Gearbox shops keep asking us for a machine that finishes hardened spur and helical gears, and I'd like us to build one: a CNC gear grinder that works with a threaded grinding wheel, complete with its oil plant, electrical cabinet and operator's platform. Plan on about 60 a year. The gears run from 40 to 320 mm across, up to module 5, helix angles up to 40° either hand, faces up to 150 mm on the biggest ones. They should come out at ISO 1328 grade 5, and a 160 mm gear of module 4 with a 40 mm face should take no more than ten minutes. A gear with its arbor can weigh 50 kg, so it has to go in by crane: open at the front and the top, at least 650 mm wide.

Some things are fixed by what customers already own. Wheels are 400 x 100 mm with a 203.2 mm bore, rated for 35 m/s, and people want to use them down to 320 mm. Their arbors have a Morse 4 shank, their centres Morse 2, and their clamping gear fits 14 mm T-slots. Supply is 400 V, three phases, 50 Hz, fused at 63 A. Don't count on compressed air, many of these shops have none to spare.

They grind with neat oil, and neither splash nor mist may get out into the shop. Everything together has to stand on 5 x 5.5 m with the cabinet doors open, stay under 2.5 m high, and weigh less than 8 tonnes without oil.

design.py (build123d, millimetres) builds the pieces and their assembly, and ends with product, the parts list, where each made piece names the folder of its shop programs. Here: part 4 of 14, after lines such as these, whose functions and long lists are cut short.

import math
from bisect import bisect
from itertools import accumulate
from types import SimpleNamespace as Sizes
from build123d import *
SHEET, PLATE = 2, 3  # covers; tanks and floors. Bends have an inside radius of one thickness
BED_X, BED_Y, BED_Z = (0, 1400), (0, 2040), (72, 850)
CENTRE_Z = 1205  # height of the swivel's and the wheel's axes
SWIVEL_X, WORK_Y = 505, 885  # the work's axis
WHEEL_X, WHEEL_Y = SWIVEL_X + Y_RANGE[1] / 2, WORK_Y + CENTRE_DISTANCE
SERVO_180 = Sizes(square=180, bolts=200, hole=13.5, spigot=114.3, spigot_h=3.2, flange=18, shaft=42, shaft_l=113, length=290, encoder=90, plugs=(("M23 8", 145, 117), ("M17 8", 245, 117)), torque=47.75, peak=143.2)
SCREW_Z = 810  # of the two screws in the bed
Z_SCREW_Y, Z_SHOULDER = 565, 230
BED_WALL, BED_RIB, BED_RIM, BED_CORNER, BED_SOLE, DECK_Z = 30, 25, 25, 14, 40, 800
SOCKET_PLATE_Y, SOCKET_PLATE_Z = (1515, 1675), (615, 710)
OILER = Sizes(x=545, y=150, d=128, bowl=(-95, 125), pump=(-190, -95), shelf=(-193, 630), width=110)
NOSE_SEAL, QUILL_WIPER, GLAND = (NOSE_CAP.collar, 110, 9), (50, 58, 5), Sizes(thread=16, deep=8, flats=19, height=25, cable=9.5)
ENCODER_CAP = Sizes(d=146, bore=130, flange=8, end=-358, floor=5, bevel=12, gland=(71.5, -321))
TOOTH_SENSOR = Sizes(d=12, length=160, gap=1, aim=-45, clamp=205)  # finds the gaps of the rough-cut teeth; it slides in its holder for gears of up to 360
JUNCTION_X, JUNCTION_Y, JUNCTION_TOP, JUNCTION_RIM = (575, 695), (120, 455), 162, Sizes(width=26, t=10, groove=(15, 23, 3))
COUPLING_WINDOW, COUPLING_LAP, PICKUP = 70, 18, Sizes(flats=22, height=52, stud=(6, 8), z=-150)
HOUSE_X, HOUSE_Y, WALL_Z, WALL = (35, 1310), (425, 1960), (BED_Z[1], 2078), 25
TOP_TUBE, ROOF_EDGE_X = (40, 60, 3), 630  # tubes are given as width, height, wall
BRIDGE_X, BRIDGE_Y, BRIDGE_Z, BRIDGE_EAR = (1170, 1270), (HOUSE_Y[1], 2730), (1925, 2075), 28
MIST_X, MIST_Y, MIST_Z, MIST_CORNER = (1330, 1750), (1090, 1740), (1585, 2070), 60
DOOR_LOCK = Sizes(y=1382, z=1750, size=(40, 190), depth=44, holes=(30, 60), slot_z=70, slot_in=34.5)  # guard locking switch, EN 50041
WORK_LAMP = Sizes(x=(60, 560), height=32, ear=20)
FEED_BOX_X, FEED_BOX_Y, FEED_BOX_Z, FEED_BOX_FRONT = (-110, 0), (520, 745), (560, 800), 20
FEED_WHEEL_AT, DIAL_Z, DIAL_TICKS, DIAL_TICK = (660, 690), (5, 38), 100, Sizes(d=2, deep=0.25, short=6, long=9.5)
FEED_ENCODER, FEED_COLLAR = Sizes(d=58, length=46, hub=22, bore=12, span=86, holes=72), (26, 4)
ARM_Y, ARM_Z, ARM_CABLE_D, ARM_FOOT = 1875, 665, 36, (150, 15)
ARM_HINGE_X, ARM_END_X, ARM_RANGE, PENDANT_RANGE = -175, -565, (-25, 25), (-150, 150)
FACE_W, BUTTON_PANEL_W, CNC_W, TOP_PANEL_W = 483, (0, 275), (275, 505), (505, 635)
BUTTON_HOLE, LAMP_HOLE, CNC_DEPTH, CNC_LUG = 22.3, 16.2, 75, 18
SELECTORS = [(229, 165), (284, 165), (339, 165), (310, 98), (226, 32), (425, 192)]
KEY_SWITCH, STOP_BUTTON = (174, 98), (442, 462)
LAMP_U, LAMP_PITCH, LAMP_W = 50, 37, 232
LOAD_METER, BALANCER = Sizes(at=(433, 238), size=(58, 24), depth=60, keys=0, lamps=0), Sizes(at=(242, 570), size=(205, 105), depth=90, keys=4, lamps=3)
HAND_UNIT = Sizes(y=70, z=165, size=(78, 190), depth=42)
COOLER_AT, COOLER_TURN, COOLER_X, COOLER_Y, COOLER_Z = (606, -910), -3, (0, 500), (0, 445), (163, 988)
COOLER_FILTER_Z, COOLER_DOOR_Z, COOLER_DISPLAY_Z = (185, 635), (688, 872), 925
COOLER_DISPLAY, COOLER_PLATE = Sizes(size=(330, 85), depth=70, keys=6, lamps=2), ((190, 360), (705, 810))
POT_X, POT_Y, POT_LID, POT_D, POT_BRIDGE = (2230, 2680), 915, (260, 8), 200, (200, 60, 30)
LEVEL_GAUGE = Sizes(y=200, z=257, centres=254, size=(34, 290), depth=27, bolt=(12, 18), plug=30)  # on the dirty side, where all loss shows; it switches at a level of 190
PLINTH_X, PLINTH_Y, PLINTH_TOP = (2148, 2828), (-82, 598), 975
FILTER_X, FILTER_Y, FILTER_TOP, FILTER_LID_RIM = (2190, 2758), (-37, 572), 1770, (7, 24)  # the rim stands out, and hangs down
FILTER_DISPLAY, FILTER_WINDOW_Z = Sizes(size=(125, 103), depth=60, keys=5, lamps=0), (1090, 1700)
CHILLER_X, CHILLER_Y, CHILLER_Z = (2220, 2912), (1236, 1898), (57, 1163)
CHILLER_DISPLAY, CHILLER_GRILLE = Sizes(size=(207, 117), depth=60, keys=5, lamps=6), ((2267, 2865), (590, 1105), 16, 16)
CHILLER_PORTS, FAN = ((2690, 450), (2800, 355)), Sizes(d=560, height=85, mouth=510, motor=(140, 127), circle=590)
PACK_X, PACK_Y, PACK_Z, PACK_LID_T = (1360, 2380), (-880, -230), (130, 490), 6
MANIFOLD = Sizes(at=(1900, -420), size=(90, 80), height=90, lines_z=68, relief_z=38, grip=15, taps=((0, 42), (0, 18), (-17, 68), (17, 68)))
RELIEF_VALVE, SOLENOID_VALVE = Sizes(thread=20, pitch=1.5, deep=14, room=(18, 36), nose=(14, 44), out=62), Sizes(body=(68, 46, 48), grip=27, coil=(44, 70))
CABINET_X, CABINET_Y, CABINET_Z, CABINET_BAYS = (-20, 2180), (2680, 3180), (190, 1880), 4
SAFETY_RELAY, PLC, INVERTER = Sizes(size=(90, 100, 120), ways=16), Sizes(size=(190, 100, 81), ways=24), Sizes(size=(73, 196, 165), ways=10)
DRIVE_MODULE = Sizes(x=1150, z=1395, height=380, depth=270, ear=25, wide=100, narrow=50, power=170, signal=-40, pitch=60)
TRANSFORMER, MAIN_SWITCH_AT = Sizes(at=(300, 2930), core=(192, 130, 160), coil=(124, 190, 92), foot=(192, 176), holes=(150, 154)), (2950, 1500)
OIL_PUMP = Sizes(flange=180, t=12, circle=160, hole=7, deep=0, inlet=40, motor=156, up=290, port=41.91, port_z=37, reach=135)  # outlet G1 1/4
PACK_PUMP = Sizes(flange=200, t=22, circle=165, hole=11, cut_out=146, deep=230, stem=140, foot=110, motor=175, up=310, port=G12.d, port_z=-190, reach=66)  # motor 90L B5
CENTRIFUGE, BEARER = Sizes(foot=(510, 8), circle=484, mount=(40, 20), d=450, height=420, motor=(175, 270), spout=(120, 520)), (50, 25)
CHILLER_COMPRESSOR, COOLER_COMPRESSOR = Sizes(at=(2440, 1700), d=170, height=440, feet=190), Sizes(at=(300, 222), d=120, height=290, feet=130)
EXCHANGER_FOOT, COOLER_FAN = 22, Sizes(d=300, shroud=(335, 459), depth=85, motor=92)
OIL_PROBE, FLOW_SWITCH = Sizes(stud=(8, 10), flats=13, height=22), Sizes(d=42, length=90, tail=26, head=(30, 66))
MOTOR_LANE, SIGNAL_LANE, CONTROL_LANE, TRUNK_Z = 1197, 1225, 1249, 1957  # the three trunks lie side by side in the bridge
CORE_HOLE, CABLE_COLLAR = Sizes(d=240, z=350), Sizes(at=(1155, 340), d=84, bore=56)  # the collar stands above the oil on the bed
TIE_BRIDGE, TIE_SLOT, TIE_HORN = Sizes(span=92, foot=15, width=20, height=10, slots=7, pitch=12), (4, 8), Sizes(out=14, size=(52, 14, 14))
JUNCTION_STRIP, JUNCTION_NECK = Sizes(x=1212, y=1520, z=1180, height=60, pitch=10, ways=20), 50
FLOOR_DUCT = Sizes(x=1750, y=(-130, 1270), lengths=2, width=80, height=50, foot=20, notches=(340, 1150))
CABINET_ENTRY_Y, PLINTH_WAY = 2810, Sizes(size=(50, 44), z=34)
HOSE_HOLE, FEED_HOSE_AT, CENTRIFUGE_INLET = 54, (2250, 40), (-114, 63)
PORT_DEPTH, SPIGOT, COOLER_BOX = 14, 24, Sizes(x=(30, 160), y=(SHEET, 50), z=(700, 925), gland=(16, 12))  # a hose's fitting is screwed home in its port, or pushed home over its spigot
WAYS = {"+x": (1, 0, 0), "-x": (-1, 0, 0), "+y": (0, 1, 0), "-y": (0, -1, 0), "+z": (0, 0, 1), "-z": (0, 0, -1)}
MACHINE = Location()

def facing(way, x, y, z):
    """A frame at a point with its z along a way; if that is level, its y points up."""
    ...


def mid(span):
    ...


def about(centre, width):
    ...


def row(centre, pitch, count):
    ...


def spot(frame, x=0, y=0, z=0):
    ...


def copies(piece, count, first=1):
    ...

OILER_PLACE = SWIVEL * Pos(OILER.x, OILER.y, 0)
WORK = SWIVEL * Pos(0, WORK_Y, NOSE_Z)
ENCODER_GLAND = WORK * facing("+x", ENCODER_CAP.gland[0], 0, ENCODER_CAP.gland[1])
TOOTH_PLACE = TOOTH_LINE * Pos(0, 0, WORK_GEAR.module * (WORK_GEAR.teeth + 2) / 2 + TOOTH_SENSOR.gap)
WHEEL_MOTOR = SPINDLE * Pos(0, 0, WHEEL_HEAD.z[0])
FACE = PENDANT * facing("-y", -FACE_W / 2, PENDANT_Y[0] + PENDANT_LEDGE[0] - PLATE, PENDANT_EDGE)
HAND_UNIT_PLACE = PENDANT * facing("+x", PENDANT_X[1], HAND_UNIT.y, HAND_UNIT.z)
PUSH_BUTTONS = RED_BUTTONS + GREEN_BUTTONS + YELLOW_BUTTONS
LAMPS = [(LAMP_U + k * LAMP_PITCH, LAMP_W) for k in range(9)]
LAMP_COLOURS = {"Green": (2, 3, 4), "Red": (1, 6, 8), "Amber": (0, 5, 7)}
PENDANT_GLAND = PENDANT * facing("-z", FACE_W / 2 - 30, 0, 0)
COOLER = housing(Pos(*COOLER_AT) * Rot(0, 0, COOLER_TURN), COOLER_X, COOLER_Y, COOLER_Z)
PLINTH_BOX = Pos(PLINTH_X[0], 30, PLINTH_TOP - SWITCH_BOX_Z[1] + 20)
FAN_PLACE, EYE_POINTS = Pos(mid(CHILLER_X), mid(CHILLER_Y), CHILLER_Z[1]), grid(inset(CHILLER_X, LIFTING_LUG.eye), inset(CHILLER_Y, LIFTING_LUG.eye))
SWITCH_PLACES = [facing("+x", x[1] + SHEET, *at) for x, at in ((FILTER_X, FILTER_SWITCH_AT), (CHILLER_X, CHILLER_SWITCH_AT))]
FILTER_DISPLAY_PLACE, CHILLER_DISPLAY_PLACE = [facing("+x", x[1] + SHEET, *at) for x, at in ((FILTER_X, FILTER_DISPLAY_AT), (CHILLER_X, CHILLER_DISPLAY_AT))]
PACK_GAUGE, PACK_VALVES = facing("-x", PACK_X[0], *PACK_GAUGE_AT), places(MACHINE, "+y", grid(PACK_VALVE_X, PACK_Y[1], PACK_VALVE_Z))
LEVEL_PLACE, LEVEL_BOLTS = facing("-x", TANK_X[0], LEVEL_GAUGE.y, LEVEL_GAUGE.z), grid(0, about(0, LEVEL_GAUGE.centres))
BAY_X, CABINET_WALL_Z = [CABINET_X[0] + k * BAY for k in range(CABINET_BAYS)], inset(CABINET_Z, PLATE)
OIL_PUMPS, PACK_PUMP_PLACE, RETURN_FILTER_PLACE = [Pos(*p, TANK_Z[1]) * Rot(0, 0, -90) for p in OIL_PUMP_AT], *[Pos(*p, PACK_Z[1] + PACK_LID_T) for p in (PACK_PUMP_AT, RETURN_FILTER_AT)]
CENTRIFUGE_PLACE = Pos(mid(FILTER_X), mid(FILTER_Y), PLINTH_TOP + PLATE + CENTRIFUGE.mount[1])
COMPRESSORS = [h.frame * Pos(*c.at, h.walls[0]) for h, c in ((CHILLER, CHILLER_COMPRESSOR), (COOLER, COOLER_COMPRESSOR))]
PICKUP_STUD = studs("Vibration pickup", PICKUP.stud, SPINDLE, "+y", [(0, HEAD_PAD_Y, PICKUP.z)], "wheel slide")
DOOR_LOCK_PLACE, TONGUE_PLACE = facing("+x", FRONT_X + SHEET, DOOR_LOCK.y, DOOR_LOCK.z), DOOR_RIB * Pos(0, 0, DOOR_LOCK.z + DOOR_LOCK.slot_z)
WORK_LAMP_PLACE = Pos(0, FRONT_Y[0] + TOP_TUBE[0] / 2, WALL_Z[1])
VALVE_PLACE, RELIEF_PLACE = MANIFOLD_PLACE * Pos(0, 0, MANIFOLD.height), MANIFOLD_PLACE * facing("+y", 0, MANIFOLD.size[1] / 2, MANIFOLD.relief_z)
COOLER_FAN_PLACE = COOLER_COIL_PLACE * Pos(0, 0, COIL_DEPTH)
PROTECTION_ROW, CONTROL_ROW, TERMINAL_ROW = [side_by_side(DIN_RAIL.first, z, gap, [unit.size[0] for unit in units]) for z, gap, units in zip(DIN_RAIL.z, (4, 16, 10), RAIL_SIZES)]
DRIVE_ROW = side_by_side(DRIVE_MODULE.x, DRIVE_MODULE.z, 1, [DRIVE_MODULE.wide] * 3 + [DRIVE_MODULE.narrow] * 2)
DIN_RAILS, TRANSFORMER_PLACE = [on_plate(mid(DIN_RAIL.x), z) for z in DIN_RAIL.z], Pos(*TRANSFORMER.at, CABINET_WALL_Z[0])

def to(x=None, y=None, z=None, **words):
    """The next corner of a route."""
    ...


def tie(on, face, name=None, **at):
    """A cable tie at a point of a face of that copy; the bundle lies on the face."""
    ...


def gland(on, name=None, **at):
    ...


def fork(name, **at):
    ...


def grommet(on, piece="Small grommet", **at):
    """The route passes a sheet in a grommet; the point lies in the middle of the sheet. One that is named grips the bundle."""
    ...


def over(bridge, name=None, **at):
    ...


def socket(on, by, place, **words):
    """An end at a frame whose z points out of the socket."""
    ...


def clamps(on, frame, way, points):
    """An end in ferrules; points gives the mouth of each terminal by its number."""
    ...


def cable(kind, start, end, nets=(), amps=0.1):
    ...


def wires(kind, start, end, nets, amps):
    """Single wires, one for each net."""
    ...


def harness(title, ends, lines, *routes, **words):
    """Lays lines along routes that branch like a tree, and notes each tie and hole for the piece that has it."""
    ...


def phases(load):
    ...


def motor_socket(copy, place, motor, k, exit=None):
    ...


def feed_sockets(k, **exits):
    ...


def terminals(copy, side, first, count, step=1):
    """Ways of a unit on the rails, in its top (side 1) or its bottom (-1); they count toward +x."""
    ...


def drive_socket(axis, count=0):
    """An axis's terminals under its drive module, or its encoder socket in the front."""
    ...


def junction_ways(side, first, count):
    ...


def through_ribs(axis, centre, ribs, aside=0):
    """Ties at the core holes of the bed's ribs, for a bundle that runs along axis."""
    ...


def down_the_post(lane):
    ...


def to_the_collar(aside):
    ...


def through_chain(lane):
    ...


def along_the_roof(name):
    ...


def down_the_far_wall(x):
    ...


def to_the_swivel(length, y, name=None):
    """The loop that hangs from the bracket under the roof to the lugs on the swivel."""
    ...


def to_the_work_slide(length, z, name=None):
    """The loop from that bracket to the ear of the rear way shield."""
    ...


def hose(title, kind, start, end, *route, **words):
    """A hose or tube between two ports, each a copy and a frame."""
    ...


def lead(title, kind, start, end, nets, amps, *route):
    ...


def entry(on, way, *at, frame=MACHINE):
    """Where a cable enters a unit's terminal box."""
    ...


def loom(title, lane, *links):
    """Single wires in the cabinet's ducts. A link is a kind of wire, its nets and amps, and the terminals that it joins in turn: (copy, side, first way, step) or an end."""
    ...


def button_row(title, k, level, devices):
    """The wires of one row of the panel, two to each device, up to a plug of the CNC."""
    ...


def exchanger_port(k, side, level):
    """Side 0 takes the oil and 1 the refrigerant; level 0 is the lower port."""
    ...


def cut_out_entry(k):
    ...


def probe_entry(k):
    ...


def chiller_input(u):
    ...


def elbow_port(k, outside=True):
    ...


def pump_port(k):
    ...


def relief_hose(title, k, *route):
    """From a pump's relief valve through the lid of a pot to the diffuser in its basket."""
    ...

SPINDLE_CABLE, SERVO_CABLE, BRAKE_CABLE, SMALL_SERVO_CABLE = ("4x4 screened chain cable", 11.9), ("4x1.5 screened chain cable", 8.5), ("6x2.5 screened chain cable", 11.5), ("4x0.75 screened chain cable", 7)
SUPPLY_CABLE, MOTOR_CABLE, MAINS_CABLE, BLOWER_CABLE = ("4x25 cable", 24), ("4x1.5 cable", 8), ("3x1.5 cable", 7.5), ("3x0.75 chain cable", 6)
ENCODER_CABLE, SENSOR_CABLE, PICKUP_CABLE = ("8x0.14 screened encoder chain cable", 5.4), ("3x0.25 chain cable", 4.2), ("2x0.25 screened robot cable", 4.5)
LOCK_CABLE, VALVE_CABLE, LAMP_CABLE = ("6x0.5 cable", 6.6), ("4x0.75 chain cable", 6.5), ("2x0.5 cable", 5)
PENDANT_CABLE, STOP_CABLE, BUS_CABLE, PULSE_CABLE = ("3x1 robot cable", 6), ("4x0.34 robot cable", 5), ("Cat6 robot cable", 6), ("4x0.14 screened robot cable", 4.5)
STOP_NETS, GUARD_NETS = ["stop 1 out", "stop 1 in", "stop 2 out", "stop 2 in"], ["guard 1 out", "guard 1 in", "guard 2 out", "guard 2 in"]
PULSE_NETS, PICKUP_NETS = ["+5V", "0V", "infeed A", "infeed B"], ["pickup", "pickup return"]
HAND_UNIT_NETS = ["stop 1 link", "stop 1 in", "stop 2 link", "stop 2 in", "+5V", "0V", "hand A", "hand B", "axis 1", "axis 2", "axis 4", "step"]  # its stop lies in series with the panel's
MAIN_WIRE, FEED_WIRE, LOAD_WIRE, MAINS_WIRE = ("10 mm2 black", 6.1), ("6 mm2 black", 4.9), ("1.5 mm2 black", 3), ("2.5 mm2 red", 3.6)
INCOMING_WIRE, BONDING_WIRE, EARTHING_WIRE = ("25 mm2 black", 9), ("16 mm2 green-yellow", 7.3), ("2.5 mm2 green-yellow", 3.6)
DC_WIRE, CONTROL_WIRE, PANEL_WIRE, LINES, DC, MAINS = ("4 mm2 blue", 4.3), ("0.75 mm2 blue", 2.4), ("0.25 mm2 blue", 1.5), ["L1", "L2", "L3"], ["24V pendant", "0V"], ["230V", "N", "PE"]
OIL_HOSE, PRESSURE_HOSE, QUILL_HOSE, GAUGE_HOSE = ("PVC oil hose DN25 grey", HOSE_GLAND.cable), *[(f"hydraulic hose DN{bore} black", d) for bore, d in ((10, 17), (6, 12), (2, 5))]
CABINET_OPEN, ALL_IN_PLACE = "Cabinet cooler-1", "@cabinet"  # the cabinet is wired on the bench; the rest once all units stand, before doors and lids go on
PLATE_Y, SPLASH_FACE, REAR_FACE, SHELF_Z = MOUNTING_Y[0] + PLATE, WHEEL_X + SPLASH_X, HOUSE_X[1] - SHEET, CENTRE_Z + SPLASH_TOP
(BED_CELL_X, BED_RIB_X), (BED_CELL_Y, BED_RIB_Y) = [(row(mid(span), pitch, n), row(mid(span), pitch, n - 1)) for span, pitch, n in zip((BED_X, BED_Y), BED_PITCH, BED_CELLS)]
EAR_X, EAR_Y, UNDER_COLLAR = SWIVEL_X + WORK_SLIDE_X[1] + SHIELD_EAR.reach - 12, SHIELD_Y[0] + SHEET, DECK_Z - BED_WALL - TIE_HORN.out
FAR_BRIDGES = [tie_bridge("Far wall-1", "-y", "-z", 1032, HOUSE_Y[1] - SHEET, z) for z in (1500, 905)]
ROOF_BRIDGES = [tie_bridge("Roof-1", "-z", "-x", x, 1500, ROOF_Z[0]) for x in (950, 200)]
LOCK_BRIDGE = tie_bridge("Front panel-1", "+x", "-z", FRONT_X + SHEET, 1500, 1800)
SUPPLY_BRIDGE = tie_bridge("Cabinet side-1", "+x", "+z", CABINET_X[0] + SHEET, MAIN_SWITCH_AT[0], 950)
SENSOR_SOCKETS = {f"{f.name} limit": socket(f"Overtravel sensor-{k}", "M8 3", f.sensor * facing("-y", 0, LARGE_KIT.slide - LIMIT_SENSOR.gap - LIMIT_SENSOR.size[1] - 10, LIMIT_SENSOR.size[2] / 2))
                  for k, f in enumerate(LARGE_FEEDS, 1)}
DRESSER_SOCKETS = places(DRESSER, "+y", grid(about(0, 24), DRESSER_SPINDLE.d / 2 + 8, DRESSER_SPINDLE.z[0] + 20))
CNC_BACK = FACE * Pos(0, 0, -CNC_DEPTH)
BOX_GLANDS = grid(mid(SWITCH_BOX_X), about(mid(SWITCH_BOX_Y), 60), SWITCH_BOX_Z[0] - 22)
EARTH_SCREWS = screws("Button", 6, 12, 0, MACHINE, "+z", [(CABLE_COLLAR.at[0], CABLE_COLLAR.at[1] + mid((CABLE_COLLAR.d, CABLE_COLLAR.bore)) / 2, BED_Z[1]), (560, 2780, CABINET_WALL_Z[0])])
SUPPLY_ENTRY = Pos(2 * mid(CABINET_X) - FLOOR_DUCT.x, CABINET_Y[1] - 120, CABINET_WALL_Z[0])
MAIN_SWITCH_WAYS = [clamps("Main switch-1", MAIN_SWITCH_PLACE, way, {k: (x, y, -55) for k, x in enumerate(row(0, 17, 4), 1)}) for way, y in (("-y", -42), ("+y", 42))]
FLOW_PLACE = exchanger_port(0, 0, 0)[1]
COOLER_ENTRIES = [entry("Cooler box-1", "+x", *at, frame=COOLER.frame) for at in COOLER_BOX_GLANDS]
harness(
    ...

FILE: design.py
    ["terminals", to(z=785), tie("Switchgear plate-1", "+y", "earth fork", x=590, y=PLATE_Y), tie("Switchgear plate-1", "+y", x=900, y=PLATE_Y), to(x=1030), to(y=2765, z=1110),
     fork("inverter fork", x=1130), to(x=1180), to(x=1300, y=2722), tie("Drive plate-1", "+y", "B fork", x=1385, y=PLATE_Y), tie("Drive plate-1", "+y", "CZ fork", x=1470, y=PLATE_Y),
     tie("Drive plate-1", "+y", "XY fork", x=1540, y=PLATE_Y), tie("Drive plate-1", "+y", "UV fork", x=1600, y=PLATE_Y), to(x=1690), tie("Drive plate-1", "+y", y=PLATE_Y, z=1480),
     to(z=1560), to(y=2900, z=1780), to(z=TRUNK_Z), to(x=MOTOR_LANE), tie("Cable bridge-1", "+z", y=2690, z=BRIDGE_Z[0] + PLATE),
     tie("Cable bridge-1", "+z", y=2120, z=BRIDGE_Z[0] + PLATE), to(y=2000, z=TRUNK_Z), gland("Bridge seal-1", "bed fork", y=HOUSE_Y[1]), fork("roof fork", y=1790),
     *through_chain(MOTOR_LANE), to(y=1745), to(x=990), to(y=1545, z=1325), gland("Junction box-1", x=SPLASH_FACE), to(x=JUNCTION_STRIP.x), to(y=1515, z=1235), "junction box"],
    ["inverter fork", to(x=1070), to(x=960, y=2847, z=1060), "inverter"],
    *[[f"{axes} fork", to(x=place.position.X), f"{axis} drive"] for axes, place in zip(("B", "CZ", "XY", "UV"), DRIVE_ROW[1:]) for axis in axes],
    ["bed fork", *down_the_far_wall(1045), to(z=878), to(y=1870, z=825), to(x=1062, y=1819, z=SCREW_Z), "X"],
    ["bed fork", *down_the_post(0), *to_the_collar(30), fork("collar fork", z=720), to(z=900), to(x=1095, y=355), to(1030, 368, SCREW_Z), "Y"],
    ["earth fork", "earth"], ["collar fork", to(z=750), to(1155, 325, 800), to(z=BED_Z[1] + 3.5), "bed"],
    ["roof fork", to(y=1740), to(y=1700, z=1860), grommet("Rear wall-1", x=REAR_FACE + 1), "mist collector"],
    ["roof fork", *along_the_roof("work fork"), *to_the_swivel(1090, 535), to(z=1640), to(627, Z_SCREW_Y, 1750), "Z"],
    ["work fork", *to_the_work_slide(1360, 1150), to(x=695), tie("Way shield-2", "+y", y=EAR_Y, z=1065), to(z=1020), to(y=720, z=815), to(y=865), gland("Gland M16-1", x=630), "C"])

harness(
    "Wheel motor cables", {"junction box": junction_ways(-1, 1, 7), "B": motor_socket("Wheel motor-1", WHEEL_MOTOR, SERVO_180, 0, "-y")},
    [cable(SPINDLE_CABLE, "junction box", "B", phases("B"), 18), cable(BLOWER_CABLE, "junction box", "B", phases("blower")[:3], 0.2)],
    ["junction box", to(z=1068), gland("Junction box-1", y=WHEEL_Y + JUNCTION_Y[0] - 12, d=27), {"cover": "conduit 20"}, to(y=1000), to(x=1225, z=1360), "B"])

harness(
    "Dresser motor cables", {"junction box": junction_ways(-1, 8, 8), "V": feed_sockets(0)["V"], "dresser": socket("Dressing spindle-1", "M12 power 4", DRESSER_SOCKETS[0], fitted_in_place=True)},
    [cable(SMALL_SERVO_CABLE, "junction box", "dresser", phases("dresser"), 2), cable(SMALL_SERVO_CABLE, "junction box", "V", phases("V"), 3)],
    ["junction box", to(z=1090), gland("Junction box-1", x=SPLASH_FACE), to(x=1025), fork("fork", z=1145),
     to(z=1175), to(1081, 1440, 1255), tie("Splash plate-1", "-x", x=SPLASH_FACE, z=1290), 560, to(930, 1465, 1500), "dresser"],
    ["fork", to(z=1185), to(1081, 1735, 1245), tie("Splash plate-1", "-x", x=SPLASH_FACE, z=1290), 740, to(880, 1745, 1460), "V"])

harness(
    "Traverse motor cable", {"junction box": junction_ways(-1, 16, 4), "U": feed_sockets(0, U=(1, 0, 1))["U"]}, [cable(SMALL_SERVO_CABLE, "junction box", "U", phases("U"), 3)],
    ["junction box", to(z=1120), to(y=1610, z=1012), gland("Junction box-1", x=SPLASH_FACE), to(1015, 1616.6), "U"])

harness(
    "Signal cables",
    {**{f"{axis} drive": drive_socket(axis) for axis in "BCZXYUV"}, **feed_sockets(1, Y="+x", U="+x"), **SENSOR_SOCKETS,
     "inverter": socket("Dresser inverter-1", "RJ45", CONTROL_ROW[-1] * Pos(0, -50, INVERTER.size[2])), "terminals": terminals("Control terminals-1", -1, 11, 14),
     "tooth": socket("Tooth sensor-1", "M12 4", TOOTH_PLACE * Pos(0, 0, TOOTH_SENSOR.length)),
     "B": motor_socket("Wheel motor-1", WHEEL_MOTOR, SERVO_180, 1, "+y"), "C": entry("Work encoder-1", "+x", 50, 0, ENCODER_CAP.gland[1], frame=WORK),
     "dresser": socket("Dressing spindle-1", "M12 8", DRESSER_SOCKETS[1]), "pickup": socket("Vibration pickup-1", "M12 4", PICKUP_STUD.seats[0] * Pos(0, 0, PICKUP.height), exit=WAYS["+x"])},
    [*[cable(ENCODER_CABLE, f"{axis} drive", axis) for axis in "BCZXYUV"], cable(ENCODER_CABLE, "inverter", "dresser"),
     *[cable(SENSOR_CABLE, "terminals", name, ["24V sensors", "0V", name]) for name in ("tooth", *SENSOR_SOCKETS)], cable(PICKUP_CABLE, "terminals", "pickup", PICKUP_NETS)],
    ["terminals", to(z=812), tie("Switchgear plate-1", "+y", x=900, y=PLATE_Y), to(x=995), tie("Switchgear plate-1", "+y", "inverter fork", y=PLATE_Y, z=1230),
     tie("Switchgear plate-1", "+y", y=PLATE_Y, z=1680), to(z=1730), to(y=2860, z=1840), to(x=1330), to(z=TRUNK_Z), fork("top box fork", x=1285), to(x=SIGNAL_LANE),
     tie("Cable bridge-1", "+z", y=2660, z=BRIDGE_Z[0] + PLATE), tie("Cable bridge-1", "+z", y=2150, z=BRIDGE_Z[0] + PLATE), to(y=2020, z=TRUNK_Z + 15),
     gland("Bridge seal-1", "bed fork", y=HOUSE_Y[1]), fork("roof fork", y=1790, z=TRUNK_Z), *through_chain(SIGNAL_LANE), to(y=1735, z=1540), to(x=1040), to(1078, 1650, 1380), tie("Splash plate-1", "-x", x=SPLASH_FACE, z=1330),
     tie("Splash plate-1", "-x", "slide fork", x=SPLASH_FACE, z=1200), to(z=1150), tie("Splash plate-1", "-x", "dresser fork", x=SPLASH_FACE, y=1460), to(y=1340),
     tie("Splash plate-1", "-x", "head fork", x=SPLASH_FACE, z=1340), to(z=1400), to(x=1035, y=1260), grommet("Splash plate-1", x=SPLASH_FACE + 1), to(x=1130), to(x=1325, z=1353), "B"],
    ["inverter fork", to(z=1180), to(y=2935), "inverter"],
    ["top box fork", to(x=1610), to(z=1680), to(y=2722, z=1580), *[tie("Drive plate-1", "+y", y=PLATE_Y, z=z) for z in (1530, 1420)], to(z=1355), fork("front fork", y=2900), to(y=3045), "B drive"],
    *[["front fork", to(y=2925), to(y=2990, z=drive_socket(axis)["at"].Z), to(y=3045), f"{axis} drive"] for axis in "CZXYUV"],
    ["slide fork", to(z=1150), to(y=1765), tie("Splash plate-1", "-x", x=SPLASH_FACE, z=1290), 750, to(880, 1780, 1460), "V"],
    ["slide fork", to(z=1130), to(1082, 1575, 1060), to(z=992), to(1050, 1607, 987), "U"],
    ["dresser fork", to(y=1416), tie("Splash plate-1", "-x", x=SPLASH_FACE, z=1290), 560, to(930, 1440, 1500), "dresser"],
    ["head fork", to(z=1440), to(850, WHEEL_Y, 1379), "pickup"],
    ["bed fork", to(y=1890), to(z=1850), to(x=1020), to(y=1943, z=1740), *[over(bridge, name, x=1020) for bridge, name in zip(FAR_BRIDGES, (None, "X fork"))], to(z=885), to(y=1895, z=835), to(1005, 1848, SCREW_Z), "X"],
    ["X fork", to(z=885), to(y=1908, z=840), to(955, 1895, 815), to(935, 1875, 780), to(x=925, y=1760), to(y=1521, z=768), "X limit"],
    ["bed fork", *down_the_post(1), *to_the_collar(0), to(z=890), fork("Y fork", x=1115), to(x=1095), to(1045, 326, SCREW_Z), "Y"],
    ["Y fork", to(x=1095), to(1028, 170, 815), to(z=778), to(x=676, y=170, z=768), "Y limit"],
    ["roof fork", *along_the_roof("work fork"), *to_the_swivel(1180, 553, "Z fork"), to(z=1700), to(655, Z_SCREW_Y, 1848), "Z"],
    ["Z fork", to(z=1665), to(x=590, y=524), to(x=580, z=1530), to(z=1428), to(x=500, y=520), to(x=475, z=1441), "Z limit"],
    ["work fork", *to_the_work_slide(1450, 1120, "gear fork"), to(x=715), tie("Way shield-2", "+y", y=EAR_Y, z=1065), to(z=1020), to(y=720, z=790), to(675, WORK_Y, 734),
     ENCODER_GLAND, gland("Gland M16-2", x=0, y=0, z=GLAND.height / 2), "C"],
    ["gear fork", to(x=725), to(y=618), to(748, 622, 1160), to(745, 645, CENTRE_Z), "tooth"])

harness(
    "Control cables",
    {"terminals": terminals("Control terminals-1", -1, 25, 21), "mains": terminals("Control terminals-1", -1, 49, 3), "PLC": socket("PLC-1", "RJ45", CONTROL_ROW[2] * Pos(-70, 0, PLC.size[2]), keyed="label"),
     "door lock": socket("Door lock-1", "M12 8", DOOR_LOCK_PLACE * facing("-y", 0, -DOOR_LOCK.size[1] / 2 - 14, DOOR_LOCK.depth / 2)),
     "lamp": socket("Work lamp-1", "M12 4", WORK_LAMP_PLACE * facing("+y", WORK_LAMP.x[1] - 2 * WORK_LAMP.ear, TOP_TUBE[0] / 2 + 12, -12)),
     "oiler": socket("Way oiler pump-1", "M12 4", OILER_PLACE * facing("+y", 20, 45, OILER.pump[0] + 35)),
     "socket": socket("Service socket-1", "ferrule", facing("+x", 25, mid(SOCKET_PLATE_Y) + 28, mid(SOCKET_PLATE_Z)), pitch=10),
     "infeed box": entry("Terminal box-1", "-z", *BOX_GLANDS[0]),
     **{name: socket("CNC unit-1", by, CNC_BACK * facing("-z", u, 420, 0), fitted_in_place=True) for name, by, u in (("CNC supply", "pluggable 5.08 3", 300), ("CNC bus", "RJ45", 242), ("CNC infeed", "D-sub 9", 184))},
     "stop loop": socket("CNC unit-1", "pluggable 3.81 4", CNC_BACK * facing("-z", 345, 420, 0), fitted_in_place=True),
     "balancer": socket("Balancer display-1", "M12 4", FACE * facing("-z", *BALANCER.at, -BALANCER.depth)),
     "mist terminals": terminals("Control terminals-1", -1, 57, 2), "mist flow": entry("Mist collector-1", "-x", MIST_X[0], 1660, 1860)},
    [cable(PICKUP_CABLE, "terminals", "balancer", PICKUP_NETS), cable(STOP_CABLE, "terminals", "stop loop", STOP_NETS), cable(LOCK_CABLE, "terminals", "door lock", [*GUARD_NETS, "unlock", "0V"], 0.4),
     cable(LAMP_CABLE, "terminals", "lamp", ["lamp", "0V"], 0.8), cable(VALVE_CABLE, "terminals", "oiler", ["oiler", "way oil pressure", "24V sensors", "0V"], 0.9),
     cable(PENDANT_CABLE, "terminals", "CNC supply", [*DC, "PE"], 3.5), cable(BUS_CABLE, "PLC", "CNC bus"), cable(PULSE_CABLE, "infeed box", "CNC infeed", PULSE_NETS),
     cable(MAINS_CABLE, "mains", "socket", MAINS, 2), cable(LAMP_CABLE, "mist terminals", "mist flow", ["24V sensors", "mist flow"])],
    ["terminals", to(z=835), tie("Switchgear plate-1", "+y", "mains fork", x=920, y=PLATE_Y), to(x=965), tie("Switchgear plate-1", "+y", "bus fork", y=PLATE_Y, z=1290),
     tie("Switchgear plate-1", "+y", y=PLATE_Y, z=1650), to(z=1730), to(y=2825, z=1810), to(x=CONTROL_LANE), to(z=TRUNK_Z - 15),
     tie("Cable bridge-1", "+z", y=2690, z=BRIDGE_Z[0] + PLATE), tie("Cable bridge-1", "+z", y=2120, z=BRIDGE_Z[0] + PLATE), to(y=2000, z=TRUNK_Z),
     gland("Bridge seal-1", "bed fork", y=HOUSE_Y[1]), *down_the_post(2), fork("oiler fork", z=560), to(z=480), to(1100, BED_CELL_Y[3], 240), *through_ribs("x", BED_CELL_Y[3], BED_RIB_X[::-1]),
     fork("front fork", x=420), to(x=360), to(130, ARM_Y, ARM_Z - 10), tie("Bed-1", "+z", x=BED_WALL + TIE_HORN.out, z=ARM_Z - ARM_CABLE_D / 2 + 2),
     1237, to(x=ARM_END_X + 50, z=ARM_Z), to(x=ARM_END_X, z=ARM_Z + 60), CNC_BACK, tie("CNC unit-1", "-z", "pendant fork", x=FACE_W / 2, y=CNC_W[0] + 20, z=-CNC_LUG, along="+y"),
     to(y=330), to(y=370, z=-75), "CNC bus"],
    ["mains fork", "mains"], ["bus fork", to(z=1230), to(y=2960), "PLC"],
    ["pendant fork", CNC_BACK, to(y=330), to(300, 370, -50), "CNC supply"], ["pendant fork", CNC_BACK, to(y=330), to(184, 370, -85), "CNC infeed"],
    ["pendant fork", CNC_BACK, to(y=330), to(345, 370, -50), "stop loop"], ["pendant fork", CNC_BACK, to(y=330), to(215, 400), to(215, 500, -95), "balancer"],
    ["front fork", to(x=360), to(x=100, y=1623, z=560), "socket"],
    ["front fork", to(x=BED_CELL_X[0]), *through_ribs("y", BED_CELL_X[0], BED_RIB_Y[::-1]), to(y=400), to(90, 185, 580), grommet("Side bed cover-1", x=-1), to(x=-50),
     to(-70, 280, 465), to(-120, 370, 500), to(-42.5, 400, 620), "infeed box"],
    ["oiler fork", to(z=500), *to_the_collar(-30), tie("Bed-1", "-y", x=CABLE_COLLAR.at[0], y=CABLE_COLLAR.at[1] + CABLE_COLLAR.bore / 2 - 2, z=UNDER_COLLAR), 412, to(z=860), to(1120, 340, 1030), "oiler"],
    ["bed fork", fork("mist fork", y=1750), to(y=1600), to(y=1500, z=2060), to(x=1050, z=2122), over(ROOF_BRIDGES[0]), to(x=850), to(x=720, z=2066), fork("lamp fork", x=570), to(x=500), to(x=300, z=2124),
     over(ROOF_BRIDGES[1]), to(x=0), to(x=-144, z=1980), over(LOCK_BRIDGE), to(z=1560), "door lock"],
    ["lamp fork", "lamp"], ["mains fork", "mist terminals"],
    ["mist fork", to(y=1700), to(y=1660, z=1860), grommet("Rear wall-1", x=REAR_FACE + 1), "mist flow"])

harness(
    "Infeed encoder cable",
    {"encoder": socket("Feed encoder-1", "lead", facing("-z", mid(FEED_BOX_X), FEED_WHEEL_AT[0], FEED_WHEEL_AT[1] - FEED_ENCODER.d / 2), pitch=1.5),
     "infeed box": entry("Terminal box-1", "-z", *BOX_GLANDS[1])},
    [cable(PULSE_CABLE, "encoder", "infeed box", PULSE_NETS)], ["encoder", {"cover": "grey sleeve"}, to(z=520), to(-70, 560, 475), to(-42.5, 460, 580), "infeed box"])

# ---- In the cabinet
lead("Works supply", SUPPLY_CABLE, {"by": "open", "at": spot(MACHINE, SUPPLY_ENTRY.position.X, CABINET_Y[1] + 20, PLINTH_WAY.z), "out": WAYS["-y"]}, MAIN_SWITCH_WAYS[0], [*LINES, "PE"], 58,
     to(y=SUPPLY_ENTRY.position.Y), gland("Gland M40-4", z=CABINET_WALL_Z[0] + 18), to(z=450), to(4, MAIN_SWITCH_AT[0], 800), over(SUPPLY_BRIDGE), to(z=1150), to(x=35, z=1350))
harness(
    "Incoming wires", {"switch": MAIN_SWITCH_WAYS[1], "lines": terminals("Power terminals-1", -1, 2, 3, 3), "earth": terminals("Earth terminals-1", -1, 1, 1)},
    [*wires(INCOMING_WIRE, "switch", "lines", LINES, 58), *wires(BONDING_WIRE, "switch", "earth", ["PE"], 0)],
    ["switch", to(z=1630), to(50, PLATE_Y + 11), *[tie("Switchgear plate-1", "+y", y=PLATE_Y, z=z) for z in (1520, 1200)], tie("Switchgear plate-1", "+y", "fork", y=PLATE_Y, z=880), to(z=790), "lines"],
    ["fork", to(z=820), to(y=2785), to(x=484), to(y=2729, z=850), "earth"], after=CABINET_OPEN)
TRANSFORMER_WAYS = [clamps("Transformer-1", TRANSFORMER_PLACE, "+z", {k: (row(0, 14, 6)[k - 1], 0, PLATE + TRANSFORMER.core[2] + 30) for k in ways}) for ways in ((1, 2, 3, 4), (5, 6))]
harness(
    "Cabinet earth wire", {"earth": terminals("Earth terminals-1", -1, 3, 1), "cabinet": socket(EARTH_SCREWS.names[1], "ring M6", EARTH_SCREWS.seats[1] * facing("-x", 0, 0, 0), row=WAYS["+z"])},
    wires(MAIN_WIRE, "earth", "cabinet", ["PE"], 0),
    ["earth", to(z=865), to(y=2760, z=830), to(z=520), to(y=PLATE_Y + 4, z=480), tie("Switchgear plate-1", "+y", y=PLATE_Y, z=450), to(z=300), to(y=2780, z=240), to(z=CABINET_WALL_Z[0] + 3.5), "cabinet"],
    after=CABINET_OPEN)
harness(
    "Transformer wires", {"terminals": terminals("Power terminals-1", -1, 10, 4), "transformer": TRANSFORMER_WAYS[0]},
    [*wires(LOAD_WIRE, "terminals", "transformer", ["primary 1", "primary 2"], 7.5), *wires(MAINS_WIRE, "terminals", "transformer", ["secondary 1", "secondary 2"], 12)],
    ["terminals", to(z=850), tie("Switchgear plate-1", "+y", y=PLATE_Y, z=600), to(z=480), "transformer"], after=CABINET_OPEN)
harness(  # one side of the secondary is earthed, and so is the core
    "Transformer earth wires", {"earth": terminals("Earth terminals-1", -1, 4, 2), "transformer": TRANSFORMER_WAYS[1]}, wires(EARTHING_WIRE, "transformer", "earth", ["secondary 2>PE", "PE"], 0),
    ["earth", to(z=865), to(y=2770, z=830), to(z=520), to(534, PLATE_Y + 4, 480), tie("Switchgear plate-1", "+y", y=PLATE_Y, z=450), to(z=410), to(y=2800), to(450, 2900, 450), "transformer"], after=CABINET_OPEN)
LINE_MODULE_WAYS = {name: clamps("Line module-1", DRIVE_ROW[0], "+y", {k: (x, DRIVE_MODULE.height / 2, z) for k, x in enumerate(row(centre, pitch, count), 1)}) for name, centre, pitch, count, z in (
    ("lines", 5, 14, 3, 210), ("PE", 36, 0, 1, 210), ("24V", -14, 0, 1, 175), ("0V", -4, 0, 1, 160), ("safety", -36, 5, 4, 150))}
FEEDERS, STARTERS, CONTACTORS = copies("Feeder breaker", 3), copies("Motor starter", 5), copies("Line contactor", 2)
loom("Drive feed", 0, (MAIN_WIRE, LINES, 28, ("Power terminals-1", 1, 1, 3), ("Drive breaker-1", 1, 1)))
loom("Branch feed", 4, (FEED_WIRE, LINES, 22, ("Power terminals-1", 1, 2, 3), *[(copy, 1, 1) for copy in FEEDERS + STARTERS]), (FEED_WIRE, LINES[:2], 7.5, ("Power terminals-1", 1, 3, 3), ("Control breaker-1", 1, 1)))
loom("First contactor feed", 4, (MAIN_WIRE, [f"{line} fused" for line in LINES], 28, ("Drive breaker-1", -1, 1), ("Line contactor-1", 1, 1)))
loom("Second contactor feed", 7, (MAIN_WIRE, [f"{line} between" for line in LINES], 28, ("Line contactor-1", -1, 1), ("Line contactor-2", -1, 1)))
loom("Line module feed", 3, (MAIN_WIRE, [f"{line} drives" for line in LINES], 28, ("Line contactor-2", 1, 1), LINE_MODULE_WAYS["lines"]), (MAIN_WIRE, ["PE"], 0, ("Earth terminals-1", 1, 6), LINE_MODULE_WAYS["PE"]),
     (LOAD_WIRE, ["PE"], 0, ("Earth terminals-1", 1, 4), ("Dresser inverter-1", 1, 4)), (LOAD_WIRE, ["PE"], 0, ("Earth terminals-1", 1, 2), ("Power supply-1", 1, 3)))
loom("Feeder wires", 1, *[(LOAD_WIRE, phases(load)[:3], amps, (copy, -1, 1), end) for copy, (load, end, amps) in zip(FEEDERS, (
    ("chiller", ("Power terminals-1", 1, 18), 6.5), ("mist", ("Power terminals-1", 1, 37), 1.5), ("inverter", ("Dresser inverter-1", 1, 1), 2)))])
loom("Starter wires", 5, *[(LOAD_WIRE, phases(load)[:3], amps, (copy, -1, 1), ("Power terminals-1", 1, way))
                           for copy, (load, way, amps) in zip(STARTERS, (("centrifuge", 14, 3.3), ("pump 1", 22, 2.5), ("pump 2", 26, 2.5), ("pack", 30, 3.3), ("blower", 34, 0.2)))])
loom("230 V wires", 2,
     (LOAD_WIRE, ["primary 1", "primary 2"], 7.5, ("Control breaker-1", -1, 1), ("Power terminals-1", 1, 10)),
     (MAINS_WIRE, ["secondary 1", "secondary 2"], 12, ("Power terminals-1", 1, 12), ("Residual breaker-1", 1, 1), ("Control breaker-2", 1, 1)),
     (MAINS_WIRE, MAINS[:2], 9.5, ("Residual breaker-1", -1, 1), ("Control terminals-1", 1, 46)), (MAINS_WIRE, ["supply L", "supply N"], 2.5, ("Control breaker-2", -1, 1), ("Power supply-1", 1, 1)))
loom("24 V wires", 6, (DC_WIRE, ["+24V"], 15, ("Power supply-1", -1, 1), ("DC breaker-1", 1, 1)),
     *[(CONTROL_WIRE, [f"24V {load}"], amps, ("DC breaker-1", -1, k), end) for k, (load, end, amps) in enumerate((
         ("sensors", ("Control terminals-1", 1, 11), 0.8), ("safety", ("Safety relay-1", 1, 1), 3.5), ("logic", ("PLC-1", 1, 1), 0.5), ("outputs", ("PLC-1", 1, 3), 1.7),
         ("pendant", ("Control terminals-1", 1, 43), 3.5), ("drives", LINE_MODULE_WAYS["24V"], 4)), 1)])
loom("0 V wires", 2, (DC_WIRE, ["0V"], 15, ("Power supply-1", -1, 3), ("Control terminals-1", 1, 12)), (EARTHING_WIRE, ["0V>PE"], 0, ("Power supply-1", -1, 5), ("Earth terminals-1", 1, 1)),
     *[(CONTROL_WIRE, ["0V"], amps, ("Control terminals-1", 1, way), end) for way, end, amps in (
         (4, ("DC breaker-1", 1, 4), 0.1), (15, ("Safety relay-1", 1, 2), 0.2), (18, ("PLC-1", 1, 2), 0.5), (21, ("Dresser inverter-1", 1, 7), 0.1), (42, LINE_MODULE_WAYS["0V"], 4))])
loom("Safety wires", 1,
     (CONTROL_WIRE, [*STOP_NETS, *GUARD_NETS, "unlock"], 0.4, ("Control terminals-1", 1, 27), ("Safety relay-1", -1, 1)),
     (CONTROL_WIRE, ["torque off 1", "torque off 2", "standstill 1", "standstill 2"], 0.1, ("Safety relay-1", -1, 11), LINE_MODULE_WAYS["safety"]),
     (CONTROL_WIRE, ["mirror link"], 0.1, *[(copy, -1, 5) for copy in CONTACTORS]))
loom("Contactor wires", 6, (CONTROL_WIRE, ["dresser off 1", "dresser off 2"], 0.1, ("Safety relay-1", 1, 3), ("Dresser inverter-1", 1, 5)),
     *[(CONTROL_WIRE, [f"contactor {k}", f"mirror {k}"], 0.3, ("Safety relay-1", 1, 11 + 2 * k), (copy, 1, 4)) for k, copy in enumerate(CONTACTORS, 1)])
loom("PLC wires", 7, (CONTROL_WIRE, PICKUP_NETS, 0.1, ("Control terminals-1", 1, 23), ("Control terminals-1", 1, 25)),
     *[(CONTROL_WIRE, [net], 1.3, ("PLC-1", -1, 2 * k), ("Control terminals-1", 1, way)) for k, (net, way) in enumerate((
         ("quill down", 1), ("quill up", 3), ("pressure 1", 6), ("pressure 2", 8), ("pressure 3", 10), ("tooth", 13), ("X limit", 16), ("Y limit", 19), ("Z limit", 22),
         ("lamp", 37), ("oiler", 39), ("way oil pressure", 40)), 1)])
loom("Coil wires", 0, (CONTROL_WIRE, ["24V no stop", "24V door locked", "safe", "reset", "door request"], 1.3, ("Safety relay-1", 1, 6), ("PLC-1", 1, 5)),
     *[(CONTROL_WIRE, [f"starter {k}"], 0.2, ("PLC-1", 1, 10 + 2 * k), (copy, -1, 4)) for k, copy in enumerate(STARTERS, 1)],
     (CONTROL_WIRE, ["dresser run", "dresser speed", "dresser turning"], 0.1, ("PLC-1", 1, 22), ("Dresser inverter-1", 1, 8)))
loom("Coil returns", 7, (CONTROL_WIRE, ["0V"], 1.6, ("Control terminals-1", 1, 44), *[(copy, -1, 4) for copy in CONTACTORS], *[(copy, 1, 4) for copy in STARTERS[::-1]]))
# The cycle runs only while oil flows, the mist collector draws air, the tank holds enough, the chiller reports no fault and no starter has tripped; each contact opens on a fault.
loom("Interlock wires", 3, (CONTROL_WIRE, ["24V sensors"], 0.1, ("Control terminals-1", 1, 41), ("Control terminals-1", 1, 52), (STARTERS[0], 1, 5)),
     *[(CONTROL_WIRE, [f"starter {k} healthy"], 0.1, (a, -1, 5), (b, 1, 5)) for k, (a, b) in enumerate(zip(STARTERS, STARTERS[1:]), 1)],
     (CONTROL_WIRE, ["starters healthy"], 0.1, (STARTERS[-1], -1, 5), ("PLC-1", 1, 10)),
     *[(CONTROL_WIRE, [net], 0.1, ("PLC-1", -1, pin), ("Control terminals-1", 1, way)) for net, pin, way in (("oil flow", 19, 53), ("chiller ready", 21, 54), ("oil level", 23, 56), ("mist flow", 17, 58))])
lead("Cabinet cooler cable", MAINS_CABLE, terminals("Control terminals-1", 1, 49, 3), entry("Cabinet cooler-1", "-x", CABINET_X[1] - 140, 2800, 920), MAINS, 3.5,
     to(z=995), to(y=2800), to(x=900, z=920), to(x=1120), to(x=1200, y=PLATE_Y + 4), *[tie("Drive plate-1", "+y", x=x, y=PLATE_Y) for x in (1260, 1700)], to(x=1850), to(x=1950, y=2800))
lead("Drive bus", BUS_CABLE, socket("PLC-1", "RJ45", CONTROL_ROW[2] * Pos(-70, 22, PLC.size[2]), keyed="label"), socket("Line module-1", "RJ45", DRIVE_ROW[0] * Pos(0, DRIVE_MODULE.signal, DRIVE_MODULE.depth - 14)),
     (), 0, to(y=2890), to(x=800, z=1355), to(x=1100, y=3030))

# ---- In the pendant
PANEL_DEVICES = [*[(f"Contact block-{k}", at, 52) for k, at in enumerate([*PUSH_BUTTONS, *SELECTORS, KEY_SWITCH], 1)],
                 *[(f"{shade} lamp-{n}", LAMPS[k], 38) for shade, seats in LAMP_COLOURS.items() for n, k in enumerate(seats, 1)], ("Load meter-1", LOAD_METER.at, LOAD_METER.depth)]
for number, height in enumerate((32, 98, 165, LAMP_W)):
    button_row(f"Panel row {number + 1}", 3 - number, height, [device for device in PANEL_DEVICES if 0 <= device[1][1] - height < 30])
lead("Balancer cable", LOCK_CABLE, socket("CNC unit-1", "pluggable 3.81 6", CNC_BACK * facing("-z", 120, 470, 0)),
     socket("Balancer display-1", "pluggable 3.81 6", FACE * facing("-z", BALANCER.at[0] - 60, BALANCER.at[1], -BALANCER.depth)), [*DC, "balance", "balanced", "contact", "crash"], 0.6, CNC_BACK, to(z=-60))
lead("Stop button cable", STOP_CABLE, socket("CNC unit-1", "pluggable 5.08 4", CNC_BACK * facing("-z", 380, 420, 0)), socket("Contact block-21", "ferrule", FACE * facing("-z", *STOP_BUTTON, -52), pitch=6),
     ["stop 1 out", "stop 1 link", "stop 2 out", "stop 2 link"], 0.1, CNC_BACK, to(z=-60))
lead("Hand unit cable", ("12x0.14 cable", 7), socket("CNC unit-1", "D-sub 15", CNC_BACK * facing("-z", 380, 310, 0), fitted_in_place=True),
     socket("Hand unit-1", "mould", HAND_UNIT_PLACE * facing("-y", 0, -HAND_UNIT.size[1] / 2 - 35, HAND_UNIT.depth / 2)), HAND_UNIT_NETS, 0.1,
     CNC_BACK, to(z=-75), PENDANT_GLAND, to(0, 0, -90), gland("Gland M16-3", z=GLAND.height / 2), MACHINE, to(z=820), to(-385, 1725, 750), to(-325, 1742), to(z=820), to(-302, 1744, 940))  # a plain loop, short enough to pass over the arm

# ---- To the plant, along the floor
PUMP_NETS = [phases(f"pump {k}") for k in (1, 2)]
ISOLATOR_WAYS = [[clamps(f"Isolator-{k}", place, way, {n: (x, y, -40) for n, x in enumerate(row(0, 12, 4), 1)}) for way, y in (("-y", -28), ("+y", 28))] for k, place in enumerate(SWITCH_PLACES, 1)]
harness(
    "Plant cables",

    {"power": terminals("Power terminals-1", -1, 14, 20), "control": terminals("Control terminals-1", -1, 1, 10), "mains": terminals("Control terminals-1", -1, 46, 3),
     "interlocks": terminals("Control terminals-1", -1, 52, 5), "chiller contacts": chiller_input(-88),
     "level": entry("Level gauge-1", "+y", 0, LEVEL_GAUGE.size[1] / 2 + LEVEL_GAUGE.plug, LEVEL_GAUGE.depth / 2, frame=LEVEL_PLACE),
     "centrifuge": ISOLATOR_WAYS[0][0], "chiller": ISOLATOR_WAYS[1][0], "pump box": entry("Terminal box-2", "-z", *BOX_GLANDS[0], frame=PLINTH_BOX),
     "pack": entry("Pack pump-1", "+x", 42, PACK_PUMP.motor / 2 + 18, 150, frame=PACK_PUMP_PLACE), "cooler": COOLER_ENTRIES[2],
     **{f"quill {way}": entry("Quill valve-1", "+z", x, 0, SOLENOID_VALVE.body[2] + 6, frame=VALVE_PLACE) for way, x in zip(("down", "up"), about(0, SOLENOID_VALVE.body[0] + 40))},
     **{f"pressure {k}": entry(f"Pressure switch-{k}", "+x", 14, -48, 23, frame=place) for k, place in enumerate(PACK_VALVES, 1)}},
    [*[cable(MOTOR_CABLE, "power", load, phases(load), amps) for load, amps in (("centrifuge", 3.3), ("chiller", 6.5))], *[cable(MOTOR_CABLE, "power", "pump box", nets, 2.5) for nets in PUMP_NETS],
     cable(MOTOR_CABLE, "power", "pack", phases("pack"), 3.3), cable(MAINS_CABLE, "mains", "cooler", MAINS, 4),
     cable(SENSOR_CABLE, "interlocks", "chiller contacts", ["24V sensors", "oil flow", "chiller ready"]), cable(SENSOR_CABLE, "interlocks", "level", ["24V sensors", "oil level"]),
     *[cable(LAMP_CABLE, "control", f"quill {way}", [f"quill {way}", "0V"], 1.3) for way in ("down", "up")], *[cable(SENSOR_CABLE, "control", f"pressure {k}", ["24V sensors", f"pressure {k}"]) for k in (1, 2, 3)]],
    ["power", to(z=560), tie("Switchgear plate-1", "+y", "control fork", x=640, y=PLATE_Y), tie("Switchgear plate-1", "+y", "mains fork", x=900, y=PLATE_Y), to(x=960), to(x=1040, y=2760), to(x=1120), to(x=1200, y=2724),
     tie("Drive plate-1", "+y", x=1280, y=PLATE_Y), tie("Drive plate-1", "+y", x=1660, y=PLATE_Y), to(x=FLOOR_DUCT.x), to(y=CABINET_ENTRY_Y, z=300), grommet("Cabinet floor-1", "Grommet", z=CABINET_Z[0] + PLATE / 2),
     {"in": "Floor duct-2"}, to(z=PLINTH_WAY.z - 4), to(y=2640), to(y=2560, z=14), fork("chiller fork", y=FLOOR_DUCT.notches[1] + 60), {"in": "Floor duct-1"}, fork("tank fork", y=FLOOR_DUCT.notches[0] + 60),
     {"in": "Floor duct-1"}, fork("pack fork", y=-120), to(y=-175), to(x=1790, z=300), fork("switch fork", z=480), to(z=690), grommet("Pack valve wall-1", "Grommet", y=PACK_Y[1] - 1), fork("valve fork", y=-290), "pack"],
    *[[f"{name} fork", to(x=x), to(y=2765, z=700), to(z=835), to(y=2729, z=865), name] for name, x in (("control", 586), ("mains", 802))],
    ["mains fork", to(x=838), to(y=2765, z=700), to(z=835), to(y=2729, z=865), "interlocks"],
    ["chiller fork", to(y=FLOOR_DUCT.notches[1], z=5), to(x=CHILLER_PORTS[1][0]), to(z=CHILLER_PORTS[1][1]), grommet("Chiller side-1", "Grommet", y=CHILLER_Y[0] + 1), to(y=1290), to(2874, 1437, 600), fork("isolator fork", z=700), "chiller"],
    ["isolator fork", to(z=740), to(y=1572, z=820), "chiller contacts"],
    ["tank fork", to(y=FLOOR_DUCT.notches[0], z=10), to(x=2035), fork("box fork", z=470), to(z=560), to(2105.5, 430, 780), "pump box"],
    ["box fork", to(z=520), to(y=LEVEL_GAUGE.y), "level"],
    ["box fork", to(z=520), to(2100, 250, 502), to(y=-100), to(x=2600), to(y=-93, z=1584), grommet("Filter side-1", y=FILTER_Y[0] + 1), to(y=10), to(2670, 80, 1555), "centrifuge"],
    *[["valve fork", to(y=MANIFOLD.at[1]), f"quill {way}"] for way in ("down", "up")],
    ["switch fork", to(z=512), to(x=1900, y=-207), fork("switches", x=2150), "pressure 1"], *[["switches", to(x=2200), f"pressure {k}"] for k in (2, 3)],
    ["pack fork", to(y=-175, z=5), to(x=1250), COOLER.frame, to(590, 340), to(z=300), grommet("Cooler back-1", x=COOLER_X[1] - 1), to(x=462), to(z=370), to(x=494, z=430),
     *[tie("Cooler back-1", "-x", x=COOLER_X[1] - SHEET, z=z) for z in (460, 740)], to(z=840), tie("Cooler back-1", "-x", x=COOLER_X[1] - SHEET, y=140), to(y=70), to(400, mid(COOLER_BOX.y)), "cooler"])
harness(
    "Oil pump cables",
    {"box": entry("Terminal box-2", "-z", *BOX_GLANDS[1], frame=PLINTH_BOX), **{f"pump {k}": entry(f"Oil pump-{k}", "+z", 0, OIL_PUMP.motor / 2 + 20, OIL_PUMP.t + 174, frame=place) for k, place in enumerate(OIL_PUMPS, 1)}},
    [cable(MOTOR_CABLE, "box", f"pump {k}", nets, 2.5) for k, nets in enumerate(PUMP_NETS, 1)],
    ["box", to(z=815), grommet("Plinth back-1", "Grommet", x=PLINTH_X[0] + PLATE / 2), fork("fork", x=2330), to(x=2370), "pump 1"], ["fork", to(x=2500), "pump 2"], after="Oil pump-1")
lead("Centrifuge control cable", MOTOR_CABLE, ISOLATOR_WAYS[0][1], entry("Filter display-1", "+y", -30, FILTER_DISPLAY.size[1] / 2 - 4.1, -40, frame=FILTER_DISPLAY_PLACE), phases("centrifuge on"), 3.3, to(z=1725))
lead("Centrifuge motor cable", MOTOR_CABLE, entry("Filter display-1", "-y", 0, 4.1 - FILTER_DISPLAY.size[1] / 2, -40, frame=FILTER_DISPLAY_PLACE),
     entry("Centrifuge-1", "+x", CENTRIFUGE.motor[0] / 2 + 36, 0, CENTRIFUGE.height + 100, frame=CENTRIFUGE_PLACE), phases("bowl"), 3.3, to(z=1520))
lead("Chiller control cable", MOTOR_CABLE, ISOLATOR_WAYS[1][1], entry("Chiller display-1", "+y", -60, CHILLER_DISPLAY.size[1] / 2 - 4.1, -40, frame=CHILLER_DISPLAY_PLACE), phases("chiller on"), 6.5, to(z=1060))
lead("Chiller compressor cable", MOTOR_CABLE, entry("Chiller display-1", "-y", -60, 4.1 - CHILLER_DISPLAY.size[1] / 2, -40, frame=CHILLER_DISPLAY_PLACE),
     entry("Chiller compressor-1", "+z", 0, -CHILLER_COMPRESSOR.d / 2 - 16, CHILLER_COMPRESSOR.height / 2 + CHILLER_COMPRESSOR.d / 4, frame=COMPRESSORS[0]), phases("compressor"), 5.5, to(z=560))
lead("Chiller fan cable", VALVE_CABLE, entry("Chiller display-1", "+y", 80, CHILLER_DISPLAY.size[1] / 2 - 4.1, -45, frame=CHILLER_DISPLAY_PLACE),
     entry("Chiller fan-1", "+x", FAN.motor[0] / 2, 0, FAN.height + 8, frame=FAN_PLACE), phases("fan"), 1, grommet("Chiller lid-1", z=CHILLER_Z[1] - PLATE / 2), to(z=CHILLER_Z[1] + FAN.height + 8), to(2700, mid(CHILLER_Y)))
lead("Cooler compressor cable", MAINS_CABLE, COOLER_ENTRIES[0],
     entry("Cooler compressor-1", "+z", 0, -COOLER_COMPRESSOR.d / 2 - 16, COOLER_COMPRESSOR.height / 2 + COOLER_COMPRESSOR.d / 4, frame=COMPRESSORS[1]), ["cooling", "N", "PE"], 3.5, COOLER.frame, to(x=240), to(300, 146, 500))
lead("Cooler fan cable", BLOWER_CABLE, COOLER_ENTRIES[1], entry("Cooler fan-1", "+z", 0, 0, COOLER_FAN.depth, frame=COOLER_FAN_PLACE), ["cooler fan", "N", "PE"], 0.4, COOLER.frame, to(x=220), to(205, mid(COOLER_Y), 660))
lead("Cooler display cable", LOCK_CABLE, COOLER_ENTRIES[3], entry("Cooler display-1", "+x", COOLER_DISPLAY.depth, 146, COOLER_DISPLAY_Z, frame=COOLER.frame), ["230V", "N", "cool", "alarm", "cooler probe", "cooler probe return"], 0.1, COOLER.frame, to(x=220))
lead("Flow switch cable", LAMP_CABLE, chiller_input(0), entry("Flow switch-1", "+y", 14 - FLOW_SWITCH.head[1], FLOW_SWITCH.head[0] / 2, FLOW_SWITCH.length - FLOW_SWITCH.head[0], frame=FLOW_PLACE),
     ["flow out", "flow in"], 0.1, to(z=820), to(x=2668, z=640))
lead("Chiller pressure switch cable", LAMP_CABLE, chiller_input(35), cut_out_entry(0), ["chiller pressure out", "chiller pressure in"], 0.1, to(z=820), to(2600, 1720, 680), to(2541, 1775, 540))
lead("Chiller probe cable", PICKUP_CABLE, chiller_input(70), probe_entry(0), ["chiller probe", "chiller probe return"], 0.1, to(z=820), to(2750, 1735, 680), to(z=550), to(2720, 1836, 450))
lead("Cooler pressure switch cable", LAMP_CABLE, COOLER_ENTRIES[4], cut_out_entry(1), ["cooler pressure out", "cooler pressure in"], 0.1, COOLER.frame, to(x=290), to(345, 150, 740), to(376, 295, 660))
lead("Cooler probe cable", PICKUP_CABLE, COOLER_ENTRIES[5], probe_entry(1), ["cooler probe", "cooler probe return"], 0.1, COOLER.frame, to(x=300))

# ---- Grinding oil. The first pump lifts the dirty oil to the centrifuge, which spills it into the clean side; the second sends it through the chiller to the nozzle.
# What their relief valves pass goes back through the two baskets.
hose("Centrifuge hose", OIL_HOSE, pump_port(0), ("Centrifuge-1", CENTRIFUGE_PLACE * Pos(*CENTRIFUGE_INLET, CENTRIFUGE.height)), to(y=250), to(*FEED_HOSE_AT), to(z=1580))
relief_hose("First relief hose", 0, to(z=870), to(2385, 560, 892), to(y=680, z=905), to(2280, POT_Y, 950))
relief_hose("Second relief hose", 1, to(z=835), to(2730, 450), to(y=700), to(y=665, z=1165), to(y=1000), to(y=POT_Y, z=790))
hose("Chiller hose", OIL_HOSE, pump_port(1), elbow_port(0), to(y=130), to(x=2620, z=830), to(2500, 500, 870), to(y=640, z=920), to(2455, 760, 1040), to(2470, 1010, 865), to(2555, 1204, 643))
hose("Evaporator hose", OIL_HOSE, elbow_port(0, False), ("Flow switch-1", FLOW_PLACE * Pos(0, 0, FLOW_SWITCH.length)), to(y=1375), to(2720, 1490, 120))
hose("Chilled oil riser", OIL_HOSE, exchanger_port(0, 0, 1), elbow_port(1, False), to(y=1620))
